**Background**

Many flats have only a narrow hall, and shoes end up on its floor. An ordinary cupboard takes too much of the passage. We want a slim shoe cabinet that stands against the hall wall, sold flat-packed and put together at home. We expect to sell 20,000 a year.

**Goals**

- Hold at least four pairs of adult shoes, up to 300 mm long and 2 kg a pair.
- Open with one hand and a pull of no more than 30 N when full.
- Stay shut, and stay open, without being held.
- Look plain: nothing stands out beyond the front when shut, and the gaps beside, between and above the moving fronts are no wider than 4 mm.

**Constraints**

- Cabinet size: no more than 600 mm wide, 200 mm deep and 1,100 mm high.
- Mass: no more than 22 kg, so that one person can carry it.
- When open, it reaches no more than 300 mm further into the hall.
- The top carries 150 N.
- An open front, with its shoes, withstands 200 N pressed down anywhere along its outer edge.
- The cabinet does not tip over when the middle of its top is pulled forward with 200 N. It may be fixed to the wall, above a skirting board of any height and up to 20 mm thick.
- Duty: ten openings a day for ten years.
- Environment: indoors, with damp shoes inside and a damp cloth outside.
- Assembly with ordinary hand tools, plus a drill for the wall.

**Design reasoning**

**Fitting a 300 mm shoe into 200 mm**

Shelves behind doors fail first. In a 200 mm cabinet, a 3 mm back and an 18 mm door leave 179 mm. A 300 mm shoe can't point at the wall, and a pair turned sideways needs about 210 mm. The shoes must stand toe down, in racks that tilt out with their fronts.

Three pairs abreast need 630 mm before any side panels, over the width limit, so a row takes two pairs and the cabinet needs two rows. A third row doesn't fit: at 1,100 mm high, each flap would be about 330 mm. A 40 mm rail and the rack's floor leave about 274 mm, while a shoe leaning at 15 degrees needs 290 mm.

The cabinet becomes 532 x 180 x 1,000 mm, with two flaps of 489 x 446 mm. Between the brackets' rims there is 465 mm, or 232 mm a pair. The divider behind the shoes leans back 15 degrees. The room between flap and divider thus grows from 78 mm at the toes to 138 mm at the divider's top.

**Where the flap turns**

A hinge at the flap's lower edge is simplest, but at 58 degrees a 446 mm flap would reach about 380 mm into the hall. I put the axis 140 mm above the lower edge and 25 mm behind the front. The open flap then reaches 248 mm.

The lower edge now swings inward and dips first. With this axis it dips less than 2 mm into a 3 mm gap. An axis only 60 mm up, or one 50 mm behind the front, would make it dip more than 3 mm and strike the flap below.

A 300 mm shoe's heel sweeps a radius of 232 mm about the axis (hypot of 94 and 212). The rails' undersides are at least 264 mm above it, so shoes pass beneath.

**Staying shut and staying open**

I use the rack's own weight rather than springs. Shut, the divider (1.0 kg, 104 mm behind the axis), floor and brackets outweigh the flap (2.4 kg, 17.5 mm in front). That leaves 0.9 Nm pressing the flap shut. Just under 30 degrees the balance passes over the axis, and at 58 degrees about 0.9 Nm holds the rack open.

A 15 N magnetic catch, 252 mm above the axis, holds the flap against knocks. Two rubber buffers on the rail behind each flap set it flush and take the blow; the catch's poles float, so they take none.

The hand pulls at a notch in the flap's top edge, 22 mm deep and 124 mm wide at its flat base. The rail stands 25 mm behind, which leaves finger room and hides the inside. Full, the pull is (15 N x 0.252 m + 0.9 Nm + 40 N x 0.07 m) / 0.284 m = 26 N, plus a little pivot friction.

**Pegs, bushes and stops**

Each rack ends in two fan-shaped ABS brackets. One hollow peg turns in a nylon bush in the side, which spares the board ten years of wear. A second, 117 mm away, wears a rubber sleeve and runs in a curved groove whose end stops the rack. A stay would need another moving part among the shoes. The brackets' webs are closed, so there is no window in which a finger could be caught against the side's edge.

The worst case is 200 N at a corner of the open flap, with one bracket taking everything. The lever is 273 mm, so with rack and shoes the moment is about 57 Nm. The stop takes 57 / 0.117 = 487 N. It pushes down, so the pivot carries 487 + 200 + 80 = about 770 N. At the peg's root, 13.6 mm across with a 9 mm bore, that is 770 N x 7 mm / 196 mm³ = 28 MPa. ABS yields at about 40 MPa.

**Boards and their processes**

Edge-banded chipboard suits straight edges, but the notch and the stop grooves would expose its core. I choose MDF, with primer and white lacquer sealing the cut edges of every board but the back against damp. Using 22 mm stock throughout would bring the cabinet to about 24 kg. Instead the top is 22 mm, the other boards of the frame 18 mm, the flaps 15 mm and the rack boards 12 mm: about 18 kg in all. The 18 mm sides leave 4.5 mm behind the deepest cam seat.

- Sides, top and flaps are cut, routed and bored on CNC machines. This asks for blind holes, and for notch radii larger than the cutter.
- Bottom, rails and plinth are sawn rectangles with bores in mid-thickness.
- Rack floors and dividers are sawn, rounded along their long edges and drilled in their ends.
- The back is 3 mm MDF bought with a white face, sawn and drilled.
- Brackets are injection moulded; 40,000 of each hand a year pay for two tools. This asks for an even 3 mm web, thinner ribs, 1 degree of draft, cored pegs and a slide for the tab holes.
- Wall brackets are stamped from 2 mm steel in a progressive die and zinc plated.

Cams, bolts, dowels, bushes, sleeves, buffers, catches, pads, screws and wall plugs are bought. The holes follow their standard sizes.

**Holding it to the wall**

Unfixed, the cabinet tips at about 176 N x 70 mm / 953 mm = 13 N at the upper notch, less than the opening pull. Wall fixing is therefore part of the design. Two steel angles, 883 mm above the floor, slide out through holes in the back by up to 25 mm and meet the wall above the skirting.

A 200 N pull at the middle of the top puts 200 N x 1,000 / 883 / 2 = 113 N on each angle. Across the slot in its arm that gives 113 N x 14 mm / 16 mm³ = 99 MPa; the steel yields at no less than 140 MPa. The leg is narrower still at its own slot, under the washer: 113 N x 14 mm / 10 mm³ = 158 MPa, which is too much. It needs thicker steel or a shorter slot, then a test.

**Order of assembly**

Bushes, bolts and wall brackets go on the sides, and the catches on the right one. Each rack is screwed together: floor, brackets, flap, then divider and sleeves. The left side lies flat and takes bottom, plinth, rails and both racks. The right side is lowered on to dowels and pegs, which traps the racks, and the cams are locked. The top follows; its cams are reached through the open back. The back is screwed on once the gaps are even. At the wall, someone steadies the cabinet while the wall screws are driven through the open upper flap.

**Check against the brief**

- Four pairs of 300 mm shoes: met, two pairs a rack.
- Pull: about 27 N of 30, not yet sure: the shoes' 70 mm lever is assumed, and catches vary. It must be measured full, and the catch weakened if need be.
- Staying shut: met, by 0.9 Nm and the magnet.
- Staying open: met empty, by 0.9 Nm, and with long shoes lying on the flap, their middle some 55 mm up it from the axis. Missed with a dense load low on the rack's floor, which swings it shut. That is the price of having no springs, but a rack must not shut on the hand that fills it. Before release, each needs a snap catch, not yet in the model below, that holds it open with two pairs' 40 N low on the floor and keeps the opening pull within 30 N.
- Plain front: met; nothing projects, and the gaps, hand notches aside, are 2.5 to 3 mm of the 4 allowed.
- Size: met, 532 x 180 x 1,000 mm within 600 x 200 x 1,100. Mass: met, about 18 kg of 22.
- Reach: met, 248 mm of 300.
- Top load: met; 150 N x 494 mm / 4 over 14,300 mm³ is 1.3 MPa, where MDF bears about 18, and the top lies over the sides, so no fitting carries it.
- 200 N on an open flap: not yet met. At the pegs' 0.5 mm root radius the 28 MPa can double, past yield, so they need a larger radius and a smaller bore, then a test. The board around the bushes needs proof.
- 200 N forward pull: not yet met. The angles' slots lie along the pull, so only screw friction holds them, which no sum yet shows for 113 N; each arm needs a lock, not yet drawn, and each leg the thicker steel or shorter slot named above, then a test. A slip ends after 25 mm at most, with the cabinet leaning under 2 degrees.
- Skirting: met, 25 mm of slide for a 20 mm board.
- Ten years' duty and damp: to be tested.
- Hand tools: met; every screw but the wall's has its pilot hole, so a screwdriver and a hammer do.
- Yearly volume: open. The processes suit 20,000, but the machine hours for 100,000 CNC boards must be worked out.

The tightest spot at the front is the upper flap's lower edge, which passes the lower flap with about 1.5 mm. The carcass must be squared with care.

design.py (build123d, millimetres) builds the pieces and their assembly, and ends with product, the parts list, where each made piece names the folder of its shop programs. Its other words: bodies: what moves as one, the first standing still; joins: how the copies of a body hold; joints: a tree, each at 0 in the pose drawn; holds_by: the pair that keeps a setting, or hand, or load; stops: copies that meet at the end of a range; order: each copy with the way it comes from, and how far; show: about six seconds of the product at work; stands: false if it is held, hung or bolted down; mounted: what a wall, door or bench holds; carries: the load of its use; yearly: how many are made in a year; spec: the ratings, loads, sizes and flows of such a product.

FILE: design.py
"""Slim shoe cabinet with two tilt-out flaps. The front is at y = 0."""
from math import cos, degrees, hypot, radians, sin, tan

from build123d import *


# Carcass: primed and lacquered MDF, with a back of ready-coated fibreboard
height, depth = 1000, 180
opening = 494                            # between the sides
board, top_t, overhang = 18, 22, 1
edge_r = 1.5                             # round the flaps, the top's face, the sides' fronts and the rack's boards
line_in, line_depth = 20, 0.6            # the faint seam near each end of the top, cut as a V line
plinth_back = 15                         # from the front
plinth_top = 75                          # level with the bottom
rail_h, finger_room = 40, 25             # the rail backs the notch; shoes 335 long swing under it
rail_drop = 2                            # the lower rail ducks under the upper flap's swing
back_t, back_in = 3, 3
pad_w, pad_l, pad_t, pad_in = 15, 45, 2, 25

# Flaps
flap_low, gap, side_gap = 80, 3, 2.5
flap_t = 15
notch_w, notch_depth, notch_slope, notch_r = 180, 22, 50, 20

# Knock-down fittings: 15 mm cams, 34 mm bolts and 8 mm dowels
cam_d, cam_depth, cam_in = 15, 13.5, 34
bolt_bore, bolt_pilot, bolt_grip = 8, 5, 11
bolt_neck, bolt_head, bolt_catch = 3.6, 6.5, 3
dowel_d, dowel_l, dowel_grip = 8, 30, 10
top_cams, bottom_cams, rail_cams = (-8, 64), (-48, 48), (-6,)
top_dowels, dowel_pair, rail_dowels = (-64, 32), (-16, 16), (10,)
pilot_d, screw_hole, screw_l = 2.5, 4, 15           # 3.5 mm chipboard screws
pilot_depth = 12
tight = 0.1                                         # bushes and fluted dowels crush into the board; the flutes are drawn plain
small_pilot, small_hole, small_head = 2, 3.2, 6     # 3 mm screws
back_pitch, back_screw_x, back_pilot = 260, 85, 18

# Each bracket has two hollow pegs. One turns in a bush in the side; the other wears a rubber sleeve and runs in a groove, whose end stops the open rack.
# The axis lies near the flap and high, so that the flap's lower edge clears the flap below. Sizes from the axis
pivot_y, pivot_up, swing = 25, 140, 58
stop_r, stop_angle, overtravel = 117, -58, 1.5
peg_d, peg_bore, peg_lead, pivot_peg, stop_peg = 14, 9, 1, 13, 10.5
bush_d, bush_l, flange_d, flange_t = 18, 12, 22, 2
sleeve_d, sleeve_bore, sleeve_l, track_w, track_depth = 20, 13, 9, 22, 9
play, peg_play, groove_play = 0.3, 0.4, 0.6         # the bush's bore closes when it is pressed into its lacquered seat
fan_r, lean, heel_back, heel_low = 185, 15, 108, 102
web, rib, root_r, rim_h, mould_draft = 3, 2.2, 0.5, 12, 1
spoke_angles = (-180, -85, stop_angle, -25, 10, 45, 80)
tab_t, tab_w, tab_h, tab_hole_h, tab_heights = 4, 24, 26, 16, (-60, 50, 160)
rack_t, floor_w, divider_h = 12, 82, 230
floor_screws, divider_screws, rack_pilot = (-16, 16), (40,), 23

# A flap shuts flush on two rubber buffers on its rail. A magnetic catch holds it there; its poles float, so it takes no blow
buffer_d, buffer_bore, buffer_floor = 25, 9, 4
buffer_in, buffer_low = 28, 6                       # near the rail's ends, where it hardly bends
catch_down, catch_d, catch_h, catch_ear, catch_screws = 54, 16, 13, 3, (-18, 18)
catch_set, strike_t, strike_in = 2, 1.5, 22         # slots set the catch 2 each way

# A slotted bracket on each side ties the cabinet to the wall against tipping
angle_t, angle_w, angle_arm, angle_leg, angle_corner = 2, 28, 72, 36, 3
angle_holes, skirting, back_hole = (20, 40), 25, 50  # it slides out through the back, by the thickness of a skirting board
wall_down, wall_in = 95, 25                         # a driver 50 across reaches the wall screw between the rail and the open rack
wall_slot_w, wall_slot_l, wall_screw_l = 8, 13, 40
washer_d, washer_bore, washer_t = 18, 5.5, 2

LEFT, RIGHT, FRONT, REAR, DOWN, UP = (-1, 0, 0), (1, 0, 0), (0, -1, 0), (0, 1, 0), (0, 0, -1), (0, 0, 1)
ON_BASE = (Align.CENTER, Align.CENTER, Align.MIN)
hands = (-1, 1)                          # left, right
side_d, under_top = depth - back_t, height - top_t
top_w = opening + 2 * (board + overhang)
side_x = (opening + board) / 2
flap_w, flap_h = opening - 2 * side_gap, (under_top - flap_low) / 2 - gap
pivot_z = [flap_low + pivot_up + i * (flap_h + gap) for i in range(2)]
flap_face, flap_top = flap_t - pivot_y, flap_h - pivot_up
bottom_w, plinth_h = side_d - plinth_back - board, plinth_top - pad_t
back_w, back_low = opening + 2 * (board - back_in), plinth_top - board
back_h = height - back_in - back_low
rack_l, groove_w = flap_w - 2 * web, rack_t + groove_play
groove_low = 2 * rib + groove_w
stop_at = Vector(stop_r, 0).rotate(Axis.Z, stop_angle)
pegs = [(Pos(0, 0), pivot_peg), (Pos(stop_at), stop_peg)]
peg_taper = tan(radians(mould_draft / 2))
wall_z = under_top - wall_down
catch_y, catch_up = flap_t + strike_t + catch_d / 2, flap_top - catch_down
tab_seat = tab_t - (tab_hole_h - web - screw_hole) * tan(radians(mould_draft))

# The rack's boards, in the plane of a bracket; the heel is its lower rear corner
heel = Rot(0, 0, -lean) * Pos(heel_back, -heel_low)
floor_in_bracket = heel * Pos(-2 * rib - floor_w / 2, rib + rack_t / 2)
divider_in_bracket = heel * Pos(-rib - rack_t / 2, groove_low + divider_h / 2) * Rot(0, 0, 90)
rack_screws = [floor_in_bracket * Pos(x, 0) for x in floor_screws] + [divider_in_bracket * Pos(x, 0) for x in divider_screws]


def at(point, normal, x_dir=None):
    return Plane(point, x_dir=x_dir, z_dir=normal).location


def bore(places, d, deep):
    with Locations(*places):
        Hole(d / 2, deep)


# A joint lies on the meeting faces: z runs into the board's edge, x toward the face with the cam
def end_joints(across, sides=hands):
    return [at((s * opening / 2, y, 0), (-s, 0, 0), UP) for s in sides for y in across]


def top_joints(across, x, z, hand):
    return [at((x, side_d / 2 + y, z), DOWN, (-hand, 0, 0)) for y in across]


def cam_seat(joint):
    return joint * at((board / 2, 0, cam_in), RIGHT, UP)


def bore_edge(cams, dowels):
    if cams:
        bore(map(cam_seat, cams), cam_d, cam_depth)
        bore(cams, bolt_bore, cam_in)
    bore(dowels, dowel_d, dowel_l - dowel_grip + 1)


bottom_at = Location((0, side_d - bottom_w / 2, plinth_top - board / 2), (180, 0, 0))
plinth_at = Location((0, plinth_back + board / 2, pad_t + plinth_h / 2), (-90, 0, 0))
rail_at = [Location((0, flap_t + finger_room + board / 2, z - rail_h / 2), (-90, 0, 0))
           for z in (flap_low + flap_h - rail_drop, under_top)]


def side_bolts(hand):
    return [place * j for place, across in [(bottom_at, bottom_cams)] + [(r, rail_cams) for r in rail_at]
            for j in end_joints(across, [hand])]


def side_dowels(hand):
    return [place * j for place, across in [(bottom_at, dowel_pair), (plinth_at, dowel_pair)] + [(r, rail_dowels) for r in rail_at]
            for j in end_joints(across, [hand])]


def on_side(hand, y, z):
    return at((hand * opening / 2, y, z), (-hand, 0, 0), REAR)


cam_joints = side_bolts(-1) + side_bolts(1) + [j for s in hands for j in top_joints(top_cams, s * side_x, under_top, s)]
dowel_joints = side_dowels(-1) + side_dowels(1) + [j for s in hands for j in top_joints(top_dowels, s * side_x, under_top, s)]
pivots = [on_side(s, pivot_y, z) for s in hands for z in pivot_z]
catches = [on_side(1, catch_y, z + catch_up) for z in pivot_z]
buffers = [at((s * (opening / 2 - buffer_in), buffer_low, -board / 2), DOWN) for s in hands]
angle_screws = [on_side(s, depth - y, wall_z) for s in hands for y in angle_holes]
wall_screws = [at((s * (opening / 2 - wall_in), depth, wall_z), FRONT) for s in hands]
back_holes = [(s * (opening - angle_leg) / 2, wall_z) for s in hands]
tab_screws = [(s * (flap_w / 2 - tab_hole_h), z) for s in hands for z in tab_heights]
strike_screw = (flap_w / 2 - strike_in, catch_up)
back_heights = [(height + back_low) / 2 + (i - 1.5) * back_pitch for i in range(4)]
back_screws = [(s * side_x, z) for s in hands for z in back_heights]
back_screws += [(s * back_screw_x, z) for s in hands for z in (back_low + board / 2, under_top + top_t / 2)]


def stop_tracks():
    """The grooves in a side's inner face; the sleeves meet their upper ends when the flaps are open."""
    open_end = stop_angle + swing - degrees((track_w - sleeve_d) / 2 / stop_r)
    arc = CenterArc((0, 0), stop_r, stop_angle - overtravel, open_end - stop_angle + overtravel)
    with BuildSketch(Plane.YZ) as tracks, Locations(*[(pivot_y, z) for z in pivot_z]):
        SlotArc(arc, track_w)
    return tracks.sketch


def side_panel(hand):
    """Origin: the inner face's front corner, at floor level."""
    local, tracks = Pos(-hand * opening / 2, 0, 0), stop_tracks()
    with BuildPart() as side:
        with BuildSketch(Plane.YZ), Locations((0, pad_t)):
            Rectangle(side_d, under_top - pad_t, align=Align.MIN)
        extrude(amount=hand * board)
        fillet(side.edges().filter_by(Axis.Z).group_by(Axis.Y)[0], edge_r)
        extrude(tracks, track_depth, dir=(hand, 0, 0), mode=Mode.SUBTRACT)
        # Holes for the fittings
        bore([local * j for j in side_bolts(hand)], bolt_pilot, bolt_grip + 1)
        bore([local * j for j in side_dowels(hand)], dowel_d, dowel_grip + 1)
        bore([local * p for p in pivots if p.position.X * hand > 0], bush_d, bush_l + 1)
        bore([local * p for p in angle_screws if p.position.X * hand > 0], pilot_d, pilot_depth + 2)
        bore_edge(*(top_joints(across, hand * board / 2, under_top, hand) for across in (top_cams, top_dowels)))
        bore([at((hand * board / 2, side_d, z), REAR) for z in back_heights], small_pilot, back_pilot)
        if hand > 0:
            bore([local * c * Pos(0, y) for c in catches for y in catch_screws], pilot_d, pilot_depth + 1)
    return side.part


def make_side_left():
    return side_panel(-1)


def make_side_right():
    return side_panel(1)


def make_top():
    with BuildPart() as top:
        Box(top_w, side_d, top_t, align=(Align.CENTER, Align.MIN, Align.MIN))
        fillet(top.faces().sort_by(Axis.Z)[-1].edges(), edge_r)
        with BuildSketch(Plane.XZ), Locations(*[(s * (top_w / 2 - line_in), top_t) for s in hands]):
            RegularPolygon(line_depth, 4)
        extrude(amount=-side_d, mode=Mode.SUBTRACT)
        # Holes for the fittings
        bore([j for s in hands for j in top_joints(top_cams, s * side_x, 0, s)], bolt_pilot, bolt_grip + 1)
        bore([j for s in hands for j in top_joints(top_dowels, s * side_x, 0, s)], dowel_d, dowel_grip + 1)
        bore([at((s * back_screw_x, side_d, top_t / 2), REAR) for s in hands], small_pilot, back_pilot)
    return top.part


def cross_board(width, cams, dowels):
    with BuildPart() as cross:
        Box(opening, width, board)
        bore_edge(end_joints(cams), end_joints(dowels))
    return cross.part


def make_bottom():
    with BuildPart() as bottom:
        add(cross_board(bottom_w, bottom_cams, dowel_pair))
        bore([at((s * back_screw_x, -bottom_w / 2, 0), FRONT) for s in hands], small_pilot, back_pilot)
    return bottom.part


def make_plinth():
    return cross_board(plinth_h, (), dowel_pair)


def make_rail():
    with BuildPart() as rail:
        add(cross_board(rail_h, rail_cams, rail_dowels))
        bore(buffers, pilot_d, pilot_depth)
    return rail.part


def make_back():
    """Lies on its outer face; the origin is at floor level."""
    with BuildPart() as back:
        with Locations((0, back_low)):
            Box(back_w, back_h, back_t, align=(Align.CENTER, Align.MIN, Align.MIN))
        with Locations(*[at((x, z, 0), DOWN) for x, z in back_screws]):
            CounterSinkHole(small_hole / 2, small_head / 2, back_t, 90)
        bore(back_holes, back_hole, back_t)
    return back.part


def flap_outline():
    run = notch_depth / tan(radians(notch_slope))
    with BuildSketch() as outline:
        with Locations((0, flap_top)):
            Rectangle(flap_w, flap_h, align=(Align.CENTER, Align.MAX))
        Polygon((notch_w / 2, flap_top), (-notch_w / 2, flap_top), (run - notch_w / 2, flap_top - notch_depth),
                (notch_w / 2 - run, flap_top - notch_depth), align=None, mode=Mode.SUBTRACT)
        fillet(outline.vertices().filter_by(lambda v: abs(v.X) < notch_w), notch_r)
    return outline.sketch


def make_flap():
    """Lies on its inner face; the origin is level with the rack's axis."""
    outline = flap_outline()
    with BuildPart() as flap:
        extrude(outline, flap_t)
        fillet(flap.edges().group_by(Axis.Z)[0] + flap.edges().group_by(Axis.Z)[-1], edge_r)
        bore(tab_screws, pilot_d, pilot_depth)
        bore([strike_screw], small_pilot, pilot_depth)
    return flap.part


def peg_cores():
    """The pegs' bores, which run on through web and hubs."""
    return [place * Pos(0, 0, -length) * Cone(peg_bore / 2, peg_bore / 2 + (length + rim_h) * peg_taper, length + rim_h, align=ON_BASE) for place, length in pegs]


def make_bracket_left():
    """Fan-shaped rack end, outer face at z = 0: x runs rearward from the axis, y up. The web is closed, so that no finger is caught at the side's edge."""
    big, peg_r, cores = 2 * fan_r, (peg_d - peg_play) / 2, peg_cores()
    with BuildSketch() as outline:
        Circle(fan_r)
        with Locations(heel):
            Rectangle(big, big, align=(Align.MAX, Align.MIN), mode=Mode.INTERSECT)
        with Locations((flap_face, 0)):
            Rectangle(big, big, align=(Align.MIN, Align.CENTER), mode=Mode.INTERSECT)
        fillet(outline.vertices().sort_by(Axis.Y)[0], 2 * rib)
        fillet(outline.vertices().sort_by(Axis.X)[-1], 1)
    inside = offset(outline.sketch, -rib)
    with BuildSketch() as cells:         # between rim, hubs, spokes and board ribs
        add(inside)
        with Locations(heel):
            Rectangle(big, groove_low, align=(Align.MAX, Align.MIN), mode=Mode.SUBTRACT)
            Rectangle(groove_low, big, align=(Align.MAX, Align.MIN), mode=Mode.SUBTRACT)
        with Locations(*[Rot(0, 0, a) for a in spoke_angles]):
            Rectangle(big, rib, align=(Align.MIN, Align.CENTER), mode=Mode.SUBTRACT)
        with Locations(*[place for place, _ in pegs]):
            Circle(peg_d / 2, mode=Mode.SUBTRACT)
        for y in [up + s * (tab_w - rib) / 2 for up in tab_heights[1:] for s in hands]:
            with Locations((flap_face, y)):  # ribs tie the upper tabs, which the open flap pulls on, to the front spoke
                Rectangle(y / tan(radians(spoke_angles[-1])) - flap_face, rib, align=(Align.MIN, Align.CENTER), mode=Mode.SUBTRACT)
    hollows = [offset(offset(cell, -1), 1) for cell in cells.faces()]
    with BuildSketch() as pockets:       # for the floor, and the divider's groove, open at the top
        add(inside)
        with Locations(heel):
            Rectangle(big, groove_low - rib, align=(Align.MAX, Align.MIN), mode=Mode.INTERSECT)
        with Locations(heel * Pos(-rib, groove_low)):
            Rectangle(groove_w, big, align=(Align.MAX, Align.MIN))
    with BuildPart() as bracket:
        with BuildSketch(Plane.XY.offset(web)):
            add(outline.sketch)
            add([*hollows, pockets.sketch], mode=Mode.SUBTRACT)
        extrude(amount=rim_h - web)
        with Locations(*[(flap_face, y, web) for y in tab_heights]):
            Box(tab_t, tab_w, tab_h - web, align=(Align.MIN, Align.CENTER, Align.MIN))
        walls = bracket.faces().filter_by(lambda f: abs(f.normal_at().Z) < 0.1 and f.center().X > flap_face + 0.1)
        draft(walls, Plane.XY.offset(web), mould_draft)
        fillet(bracket.edges().filter_by(Axis.X).group_by(Axis.Z)[-1], tab_t)
        extrude(outline.sketch, web)
        floors = bracket.faces().filter_by(Plane.XY).filter_by_position(Axis.Z, web, web)
        fillet(floors.filter_by(lambda f: min(map(f.distance_to, hollows)) < web + 0.1).edges(), root_r)  # rib roots
        for place, length in pegs:
            with Locations(place * Pos(0, 0, -length)):
                Cone(peg_r - length * peg_taper, peg_r, length, align=ON_BASE)
        rings = bracket.edges().filter_by(GeomType.CIRCLE).filter_by(lambda e: e.is_closed)
        fillet(rings.filter_by_position(Axis.Z, 0, 0), root_r)
        chamfer(bracket.edges().filter_by(GeomType.CIRCLE).filter_by_position(Axis.Z, -pivot_peg, -stop_peg), peg_lead)
        add(cores, mode=Mode.SUBTRACT)
        bore([at((flap_face, y, tab_hole_h), RIGHT) for y in tab_heights], screw_hole, tab_t)
        with Locations(*[place * Rot(180, 0, 0) for place in rack_screws]):
            CounterSinkHole(small_hole / 2, small_head / 2, web, 90)
    return bracket.part


def make_bracket_right():
    return mirror(make_bracket_left(), Plane.XY)


def rack_board(width, screws):
    with BuildPart() as shelf:
        Box(width, rack_t, rack_l)
        fillet(shelf.edges().filter_by(Axis.Z), edge_r)
        bore([(x, 0, s * rack_l / 2) for s in hands for x in screws], small_pilot, rack_pilot)
    return shelf.part


def make_rack_floor():
    return rack_board(floor_w, floor_screws)


def make_divider():
    return rack_board(divider_h, divider_screws)


def make_wall_bracket():
    """Origin: the outer corner. The arm lies on a side, the leg on the wall; each has a slot."""
    with BuildPart() as angle:
        with BuildSketch(Plane.YZ) as section:
            Rectangle(angle_arm, angle_t, align=Align.MAX)
            Rectangle(angle_t, angle_leg, align=Align.MAX)
            fillet(section.vertices().sort_by_distance((-angle_t, -angle_t))[0], angle_t)
            fillet(section.vertices().sort_by_distance((0, 0))[0], 2 * angle_t)
        extrude(amount=angle_w / 2, both=True)
        fillet(angle.edges().filter_by(Axis.Z).group_by(Axis.Y)[0] + angle.edges().filter_by(Axis.Y).group_by(Axis.Z)[0], angle_corner)
        with BuildSketch(), Locations((0, -(sum(angle_holes) + skirting) / 2)):
            SlotCenterToCenter(angle_holes[1] - angle_holes[0] + skirting, screw_hole, rotation=90)
        extrude(amount=-angle_t, mode=Mode.SUBTRACT)
        with BuildSketch(Plane.XZ), Locations((0, -wall_in)):
            SlotOverall(wall_slot_l, wall_slot_w)
        extrude(amount=angle_t, mode=Mode.SUBTRACT)
    return angle.part


# Bought parts
def turned(*profile):
    with BuildPart() as piece:
        with BuildSketch(Plane.XZ):
            Polygon(*profile, align=None)
        revolve(axis=Axis.Z)
    return piece.part


def make_cam():
    """Drawn locked, half a turn from its entry: the jaws lie behind the bolt's head."""
    with BuildPart() as cam:
        Cylinder((cam_d - play) / 2, cam_depth - 0.5, align=(Align.CENTER, Align.CENTER, Align.MAX))
        with Locations((0, 0, (bolt_head - board) / 2)):
            Cylinder(hypot(bolt_head / 2, bolt_catch), cam_depth, align=(Align.CENTER, Align.CENTER, Align.MAX), mode=Mode.SUBTRACT)
            Box(cam_d, bolt_neck + 0.2, cam_depth, align=(Align.MIN, Align.CENTER, Align.MAX), mode=Mode.SUBTRACT)
        with Locations((0, -bolt_neck / 2, -board / 2)):
            Box(cam_d, cam_d, bolt_neck + 0.2, align=(Align.CENTER, Align.MIN, Align.CENTER), mode=Mode.SUBTRACT)
        Box(8, 1.4, 6, mode=Mode.SUBTRACT)
        Box(1.4, 8, 6, mode=Mode.SUBTRACT)
    return cam.part


def make_cam_bolt():
    shoulder, head = cam_in - 8, cam_in - bolt_catch
    return turned((0, -bolt_grip), (3, -bolt_grip), (3, 0), (3.5, 0), (3.5, shoulder), (bolt_neck / 2, shoulder),
                  (bolt_neck / 2, head), (bolt_head / 2, head), (bolt_head / 2, cam_in), (0, cam_in))


def make_dowel():
    with BuildPart() as dowel:
        Cylinder((dowel_d + tight) / 2, dowel_l)
        chamfer(dowel.edges().filter_by(GeomType.CIRCLE), 1)
    return dowel.part


def ring(d, hole, length):
    return turned((hole / 2, 0), (d / 2, 0), (d / 2, length), (hole / 2, length))


def make_bush():
    """The flange is the bracket's thrust face."""
    inner, outer = peg_d / 2, (bush_d + tight) / 2
    return turned((inner, -bush_l), (outer - 0.5, -bush_l), (outer, 1 - bush_l), (outer, 0), (flange_d / 2, 0),
                  (flange_d / 2, flange_t), (inner + root_r, flange_t), (inner, flange_t - root_r))


def make_buffer():
    return turned((screw_hole / 2, 0), (buffer_d / 2, 0), (buffer_d / 2, finger_room - 1), (buffer_d / 2 - 1, finger_room),
                  (buffer_bore / 2, finger_room), (buffer_bore / 2, buffer_floor), (screw_hole / 2, buffer_floor))


def pan_screw(d, length):
    return turned((0, -length), (d / 2, d - length), (d / 2, 0), (d, 0), (d, 0.4 * d), (0.6 * d, 0.75 * d), (0, 0.75 * d))


def make_wall_plug():
    return turned((2, 0), (4.5, 0), (4.5, -0.6), (3, -0.6), (3, -30), (2, -30))


def wood_screw(d, length):
    return turned((0, -length), (d / 2, 1.2 * d - length), (d / 2, -d / 2), (d, 0), (0, 0))


def make_catch():
    with BuildPart() as catch:
        with Locations((0.5, 0)):
            Box(catch_d - 1, 46, catch_ear, align=ON_BASE)
            Box(catch_d - 1, 26, catch_h, align=ON_BASE)
        with Locations((0, 0, 5), (0, 0, 10)):  # pole plates
            Box(catch_d, 20, 1.2)
        with BuildSketch(), Locations(*[(0, y) for y in catch_screws]):
            SlotCenterToCenter(2 * catch_set, screw_hole)
        extrude(amount=catch_ear, mode=Mode.SUBTRACT)
    return catch.part


def make_strike():
    with BuildPart() as strike:
        with BuildSketch(), Locations((strike_in - 1, 0)):
            RectangleRounded(30, 20, 3, align=(Align.MAX, Align.CENTER))
        extrude(amount=-strike_t)
        CounterSinkHole(small_hole / 2, small_head / 2, strike_t, 90)
    return strike.part


def make_pad():
    with BuildPart() as pad:
        Box(pad_w, pad_l, pad_t, align=ON_BASE)
    return pad.part


if __name__ == "__main__":
    rail, flap, floor, divider = make_rail(), make_flap(), make_rack_floor(), make_divider()
    bracket_left, bracket_right, angle = make_bracket_left(), make_bracket_right(), make_wall_bracket()
    cam, bolt, dowel, bush, buffer = make_cam(), make_cam_bolt(), make_dowel(), make_bush(), make_buffer()
    sleeve, washer = ring(sleeve_d, sleeve_bore, sleeve_l), ring(washer_d, washer_bore, washer_t)
    catch, strike, pad, plug = make_catch(), make_strike(), make_pad(), make_wall_plug()
    screw, wall_screw = pan_screw(3.5, screw_l), pan_screw(5, wall_screw_l)
    rack_screw, back_screw, small_screw = wood_screw(3, 25), wood_screw(3, 20), wood_screw(3, 12)

    racks = [at((0, pivot_y, z), RIGHT, REAR) for z in pivot_z]
    strikes = [at((strike_screw[0], flap_t + strike_t, z + catch_up), REAR, RIGHT) for z in pivot_z]

    assembly = Compound(children=[
        Pos(-opening / 2, 0, 0) * make_side_left(),  # Side left-1
        Pos(opening / 2, 0, 0) * make_side_right(),  # Side right-1
        Pos(0, 0, under_top) * make_top(),  # Top-1
        bottom_at * make_bottom(),  # Bottom-1
        plinth_at * make_plinth(),  # Plinth-1
        *[place * rail for place in rail_at],  # Rail
        Location((0, depth, 0), (90, 0, 0)) * make_back(),  # Back-1
        *[Location((0, flap_t, z), (90, 0, 0)) * flap for z in pivot_z],  # Flap
        *[r * Pos(0, 0, -flap_w / 2) * bracket_left for r in racks],  # Bracket left
        *[r * Pos(0, 0, flap_w / 2) * bracket_right for r in racks],  # Bracket right
        *[r * floor_in_bracket * floor for r in racks],  # Rack floor
        *[r * divider_in_bracket * divider for r in racks],  # Divider
        *[at((s * opening / 2, depth, wall_z), (s, 0, 0), (0, 0, -s)) * angle for s in hands],  # Wall bracket
        *[p * bush for p in pivots],  # Pivot bush
        *[r * Pos(stop_at) * at((0, 0, s * (flap_w / 2 + root_r)), (0, 0, s)) * sleeve for r in racks for s in hands],  # Stop sleeve
        *[place * b * buffer for place in rail_at for b in buffers],  # Buffer
        *[place * b * Pos(0, 0, buffer_floor) * screw for place in rail_at for b in buffers],  # Buffer screw
        *[cam_seat(j) * cam for j in cam_joints],  # Cam
        *[j * bolt for j in cam_joints],  # Cam bolt
        *[j * Pos(0, 0, dowel_l / 2 - dowel_grip) * dowel for j in dowel_joints],  # Dowel
        *[at((x, flap_t + tab_seat, z + up), REAR) * screw for z in pivot_z for x, up in tab_screws],  # Bracket screw
        *[r * place * at((0, 0, s * flap_w / 2), (0, 0, s)) * rack_screw for r in racks for s in hands for place in rack_screws],  # Rack screw
        *[c * catch for c in catches],  # Catch
        *[c * Pos(0, y, catch_ear) * screw for c in catches for y in catch_screws],  # Catch screw
        *[place * strike for place in strikes],  # Strike plate
        *[place * small_screw for place in strikes],  # Strike screw
        *[p * Pos(0, 0, angle_t) * screw for p in angle_screws],  # Side screw
        *[at((x, depth, z), REAR) * back_screw for x, z in back_screws],  # Back screw
        *[p * Pos(0, 0, angle_t) * washer for p in wall_screws],  # Wall washer
        *[p * Pos(0, 0, angle_t + washer_t) * wall_screw for p in wall_screws],  # Wall screw
        *[p * plug for p in wall_screws],  # Wall plug
        *[Pos(s * side_x, y) * pad for s in hands for y in (pad_in, side_d - pad_in)],  # Pad
    ])


def copies(name, first, last):
    return [f"{name}-{i}" for i in range(first, last + 1)]


def put(names, way, travel=40):
    return {"put": names, "from": way, "travel": travel}


def lock_cam(n):
    seat = Plane(cam_seat(cam_joints[n - 1]))
    return {"put": [f"Cam-{n}"], "turn": {"at": seat.origin, "axis": seat.z_dir, "angle": 180},
            "path": [seat.z_dir * 40] + ([[0, 200, 0]] if n > 8 else [])}


def rack_steps(n):
    left, right = copies("Rack screw", 6 * n - 5, 6 * n - 3), copies("Rack screw", 6 * n - 2, 6 * n)
    up_groove = [0, sin(radians(lean)), cos(radians(lean))]
    return [{"put": [f"Rack floor-{n}"]},
            put([f"Bracket left-{n}"], LEFT), put(left[:2], LEFT), put([f"Bracket right-{n}"], RIGHT), put(right[:2], RIGHT),
            put([f"Flap-{n}"], FRONT), put(copies("Bracket screw", 6 * n - 5, 6 * n), REAR, 200),
            put([f"Strike plate-{n}"], REAR), put([f"Strike screw-{n}"], REAR),
            put([f"Divider-{n}"], up_groove, 260), put(left[2:], LEFT), put(right[2:], RIGHT),
            put([f"Stop sleeve-{2 * n - 1}"], LEFT), put([f"Stop sleeve-{2 * n}"], RIGHT)]


def rail_steps(n):
    return [{"put": [f"Rail-{n}"]}, *[put(copies(name, 2 * n - 1, 2 * n), FRONT) for name in ("Buffer", "Buffer screw")]]


def pan(d, length):
    return {"bought": f"pan-head chipboard screw {d} x {length}, DIN 7505-B", "material": "steel", "finish": "zinc steel",
            "threads": [{"male": True, "d": d, "pitch": -0.45 * d, "from": [0, 0, 0], "to": [0, 0, -length]}]}


lacquer = {"material": "MDF", "finish": "white paint"}
flaps = {1: "lower", 2: "upper"}
dowelled = ["Bottom-1"] * 2 + ["Plinth-1"] * 2 + ["Rail-1", "Rail-2"]
dowel_boards = [(side, b) for side in ("Side left-1", "Side right-1") for b in dowelled]
dowel_boards += [("Top-1", side) for side in ("Side left-1", "Side right-1") for _ in top_dowels]

product = {
    "name": "Two-flap tilt-out shoe cabinet",
    "yearly": 20000,
    "pieces": {
        "Side left": {"folder": "side_left", **lacquer},
        "Side right": {"folder": "side_right", **lacquer},
        "Top": {"folder": "top", **lacquer},
        "Bottom": {"folder": "bottom", **lacquer},
        "Plinth": {"folder": "plinth", **lacquer},
        "Rail": {"folder": "rail", **lacquer},
        "Back": {"folder": "back", **lacquer},
        "Flap": {"folder": "flap", **lacquer},
        "Rack floor": {"folder": "rack_floor", **lacquer},
        "Divider": {"folder": "divider", **lacquer},
        "Bracket left": {"folder": "bracket_left", "material": "ABS", "finish": "white plastic"},
        "Bracket right": {"folder": "bracket_right", "material": "ABS", "finish": "white plastic"},
        "Wall bracket": {"folder": "wall_bracket", "material": "steel DC01", "finish": "zinc steel"},
        "Pivot bush": {"bought": "nylon flanged bush 14 x 18 x 14, flange 22 x 2", "material": "PA6", "finish": "white plastic"},
        "Stop sleeve": {"bought": "rubber bush 13 x 20 x 9", "material": "rubber EPDM", "finish": "grey rubber"},
        "Buffer": {"bought": "screw-on rubber buffer 25 x 25 with steel washer, 80 Shore A", "material": "rubber EPDM", "finish": "white rubber"},
        "Cam": {"bought": "furniture cam lock 15 for 18 mm board", "material": "zinc", "finish": "zinc steel"},
        "Cam bolt": {"bought": "cam lock bolt 34 with 6 mm wood thread", "material": "steel", "finish": "zinc steel",
                     "threads": [{"male": True, "d": 6, "pitch": -2, "from": [0, 0, 0], "to": [0, 0, -bolt_grip]}]},
        "Dowel": {"bought": "fluted beech dowel 8 x 30", "material": "beech", "finish": "beech"},
        "Bracket screw": pan(3.5, screw_l), "Catch screw": pan(3.5, screw_l), "Side screw": pan(3.5, screw_l), "Buffer screw": pan(3.5, screw_l),
        "Wall screw": pan(5, wall_screw_l),
        "Wall washer": {"bought": "large washer 5.5 x 18 x 2, DIN 440", "material": "steel", "finish": "zinc steel"},
        "Wall plug": {"bought": "nylon wall plug 6 x 30 with collar", "material": "PA6", "finish": "grey plastic"},
        "Rack screw": {"bought": "WOOD 3x25"},
        "Strike screw": {"bought": "WOOD 3x12"},
        "Catch": {"bought": "magnetic cabinet catch, 15 N, poles floating 2 mm", "material": "ABS", "finish": "white plastic", "grams": 14},
        "Strike plate": {"bought": "steel strike plate for a magnetic catch", "material": "steel", "finish": "zinc steel"},
        "Back screw": {"bought": "WOOD 3x20"},
        "Pad": {"bought": "self-adhesive felt pad 15 x 45 x 2", "material": "felt", "finish": "white felt"},
    },
    "bodies": {"carcass": ["Side left-1"], **{f"{name} rack": [c for step in rack_steps(n) for c in step["put"]] for n, name in flaps.items()}},
    "joins": [
        *[[f"Dowel-{i}", b, "press"] for i, boards in enumerate(dowel_boards, 1) for b in boards],
        *[[f"Pivot bush-{i}", "Side left-1" if i < 3 else "Side right-1", "press"] for i in range(1, 5)],
        *[[f"Stop sleeve-{2 * n - i}", f"Bracket {hand}-{n}", "press"] for n in flaps for i, hand in enumerate(("right", "left"))],
        *[[f"Pad-{i}", "Side left-1" if i < 3 else "Side right-1", "glue"] for i in range(1, 5)],
    ],
    # Weight and magnet hold a flap shut. Past centre it rests open, empty or with shoes lying on the flap, until the hand lifts it
    "joints": [{"name": f"{name} flap", "type": "hinge", "on": "carcass", "moves": f"{name} rack", "at": [0, pivot_y, pivot_z[n - 1]],
                "axis": RIGHT, "range": [0, swing], "holds_by": "hand"} for n, name in flaps.items()],
    "stops": [{"joint": f"{name} flap", "at": angle, "between": pair} for n, name in flaps.items() for angle, pair in (
        (0, [f"Flap-{n}", f"Buffer-{2 * n - 1}"]), (0, [f"Flap-{n}", f"Buffer-{2 * n}"]),
        (swing, [f"Stop sleeve-{2 * n - 1}", "Side left-1"]), (swing, [f"Stop sleeve-{2 * n}", "Side right-1"]))],
    "order": [  # the left side lies flat; the racks stand on it on their pegs, and the right side traps them
        {"put": ["Side left-1"]},
        put(copies("Pivot bush", 1, 2) + copies("Cam bolt", 1, 4) + copies("Dowel", 1, 6) + ["Wall bracket-1"], RIGHT),
        put(copies("Side screw", 1, 2), RIGHT), put(copies("Pad", 1, 2), DOWN),
        put(["Bottom-1"], RIGHT), put(["Plinth-1"], RIGHT),
        *[step for n, name in flaps.items() for step in (
            {"group": f"{name} rail", "steps": rail_steps(n)}, put([f"@{name} rail"], RIGHT),
            {"group": f"{name} rack", "steps": rack_steps(n)}, {"put": [f"@{name} rack"], "path": [[20, 0, 0], [0, -200, 0]]})],
        put(copies("Dowel", 7, 12), RIGHT),
        {"group": "right side", "steps": [
            {"put": ["Side right-1"]},
            put(copies("Pivot bush", 3, 4) + copies("Cam bolt", 5, 8) + copies("Catch", 1, 2) + ["Wall bracket-2"], LEFT),
            put(copies("Catch screw", 1, 4) + copies("Side screw", 3, 4), LEFT), put(copies("Pad", 3, 4), DOWN)]},
        put(["@right side"], RIGHT, 60),
        *map(lock_cam, range(1, 9)),
        put(copies("Dowel", 13, 16), UP),
        {"group": "top", "steps": [{"put": ["Top-1"]}, put(copies("Cam bolt", 9, 12), DOWN)]},
        put(["@top"], UP, 60),
        *map(lock_cam, range(9, 13)),
        put(["Back-1"], REAR), put(copies("Back screw", 1, 12), REAR),
        # It is stood against the plugged wall and screwed to it through the open upper flap
        put(copies("Wall plug", 1, 2), REAR),
        put(copies("Wall washer", 1, 2), FRONT, 240), put(copies("Wall screw", 1, 2), FRONT, 240),
    ],
    "show": [{"move": {"upper flap": swing}, "seconds": 1.5}, {"move": {"lower flap": swing}, "seconds": 1.5},
             {"move": {"upper flap": 0}, "seconds": 1.5}, {"move": {"lower flap": 0}, "seconds": 1.5}],
    "carries": [{"on": ["Rack floor-1"], "newtons": 50}, {"on": ["Rack floor-2"], "newtons": 50}, {"on": ["Top-1"], "newtons": 150}],
    "stands": False, "mounted": copies("Wall plug", 1, 2),
    "spec": {"size": [top_w, depth - angle_t - washer_t + wall_screw_l, height],  # the depth includes the screws in the wall
             "loads": [*[{"joint": f"{name} flap", "newtons": 200} for name in flaps.values()],
                       {"on": "Top-1", "newtons": 200, "way": FRONT, "at": [0, 0, under_top + top_t / 2]}]},
}
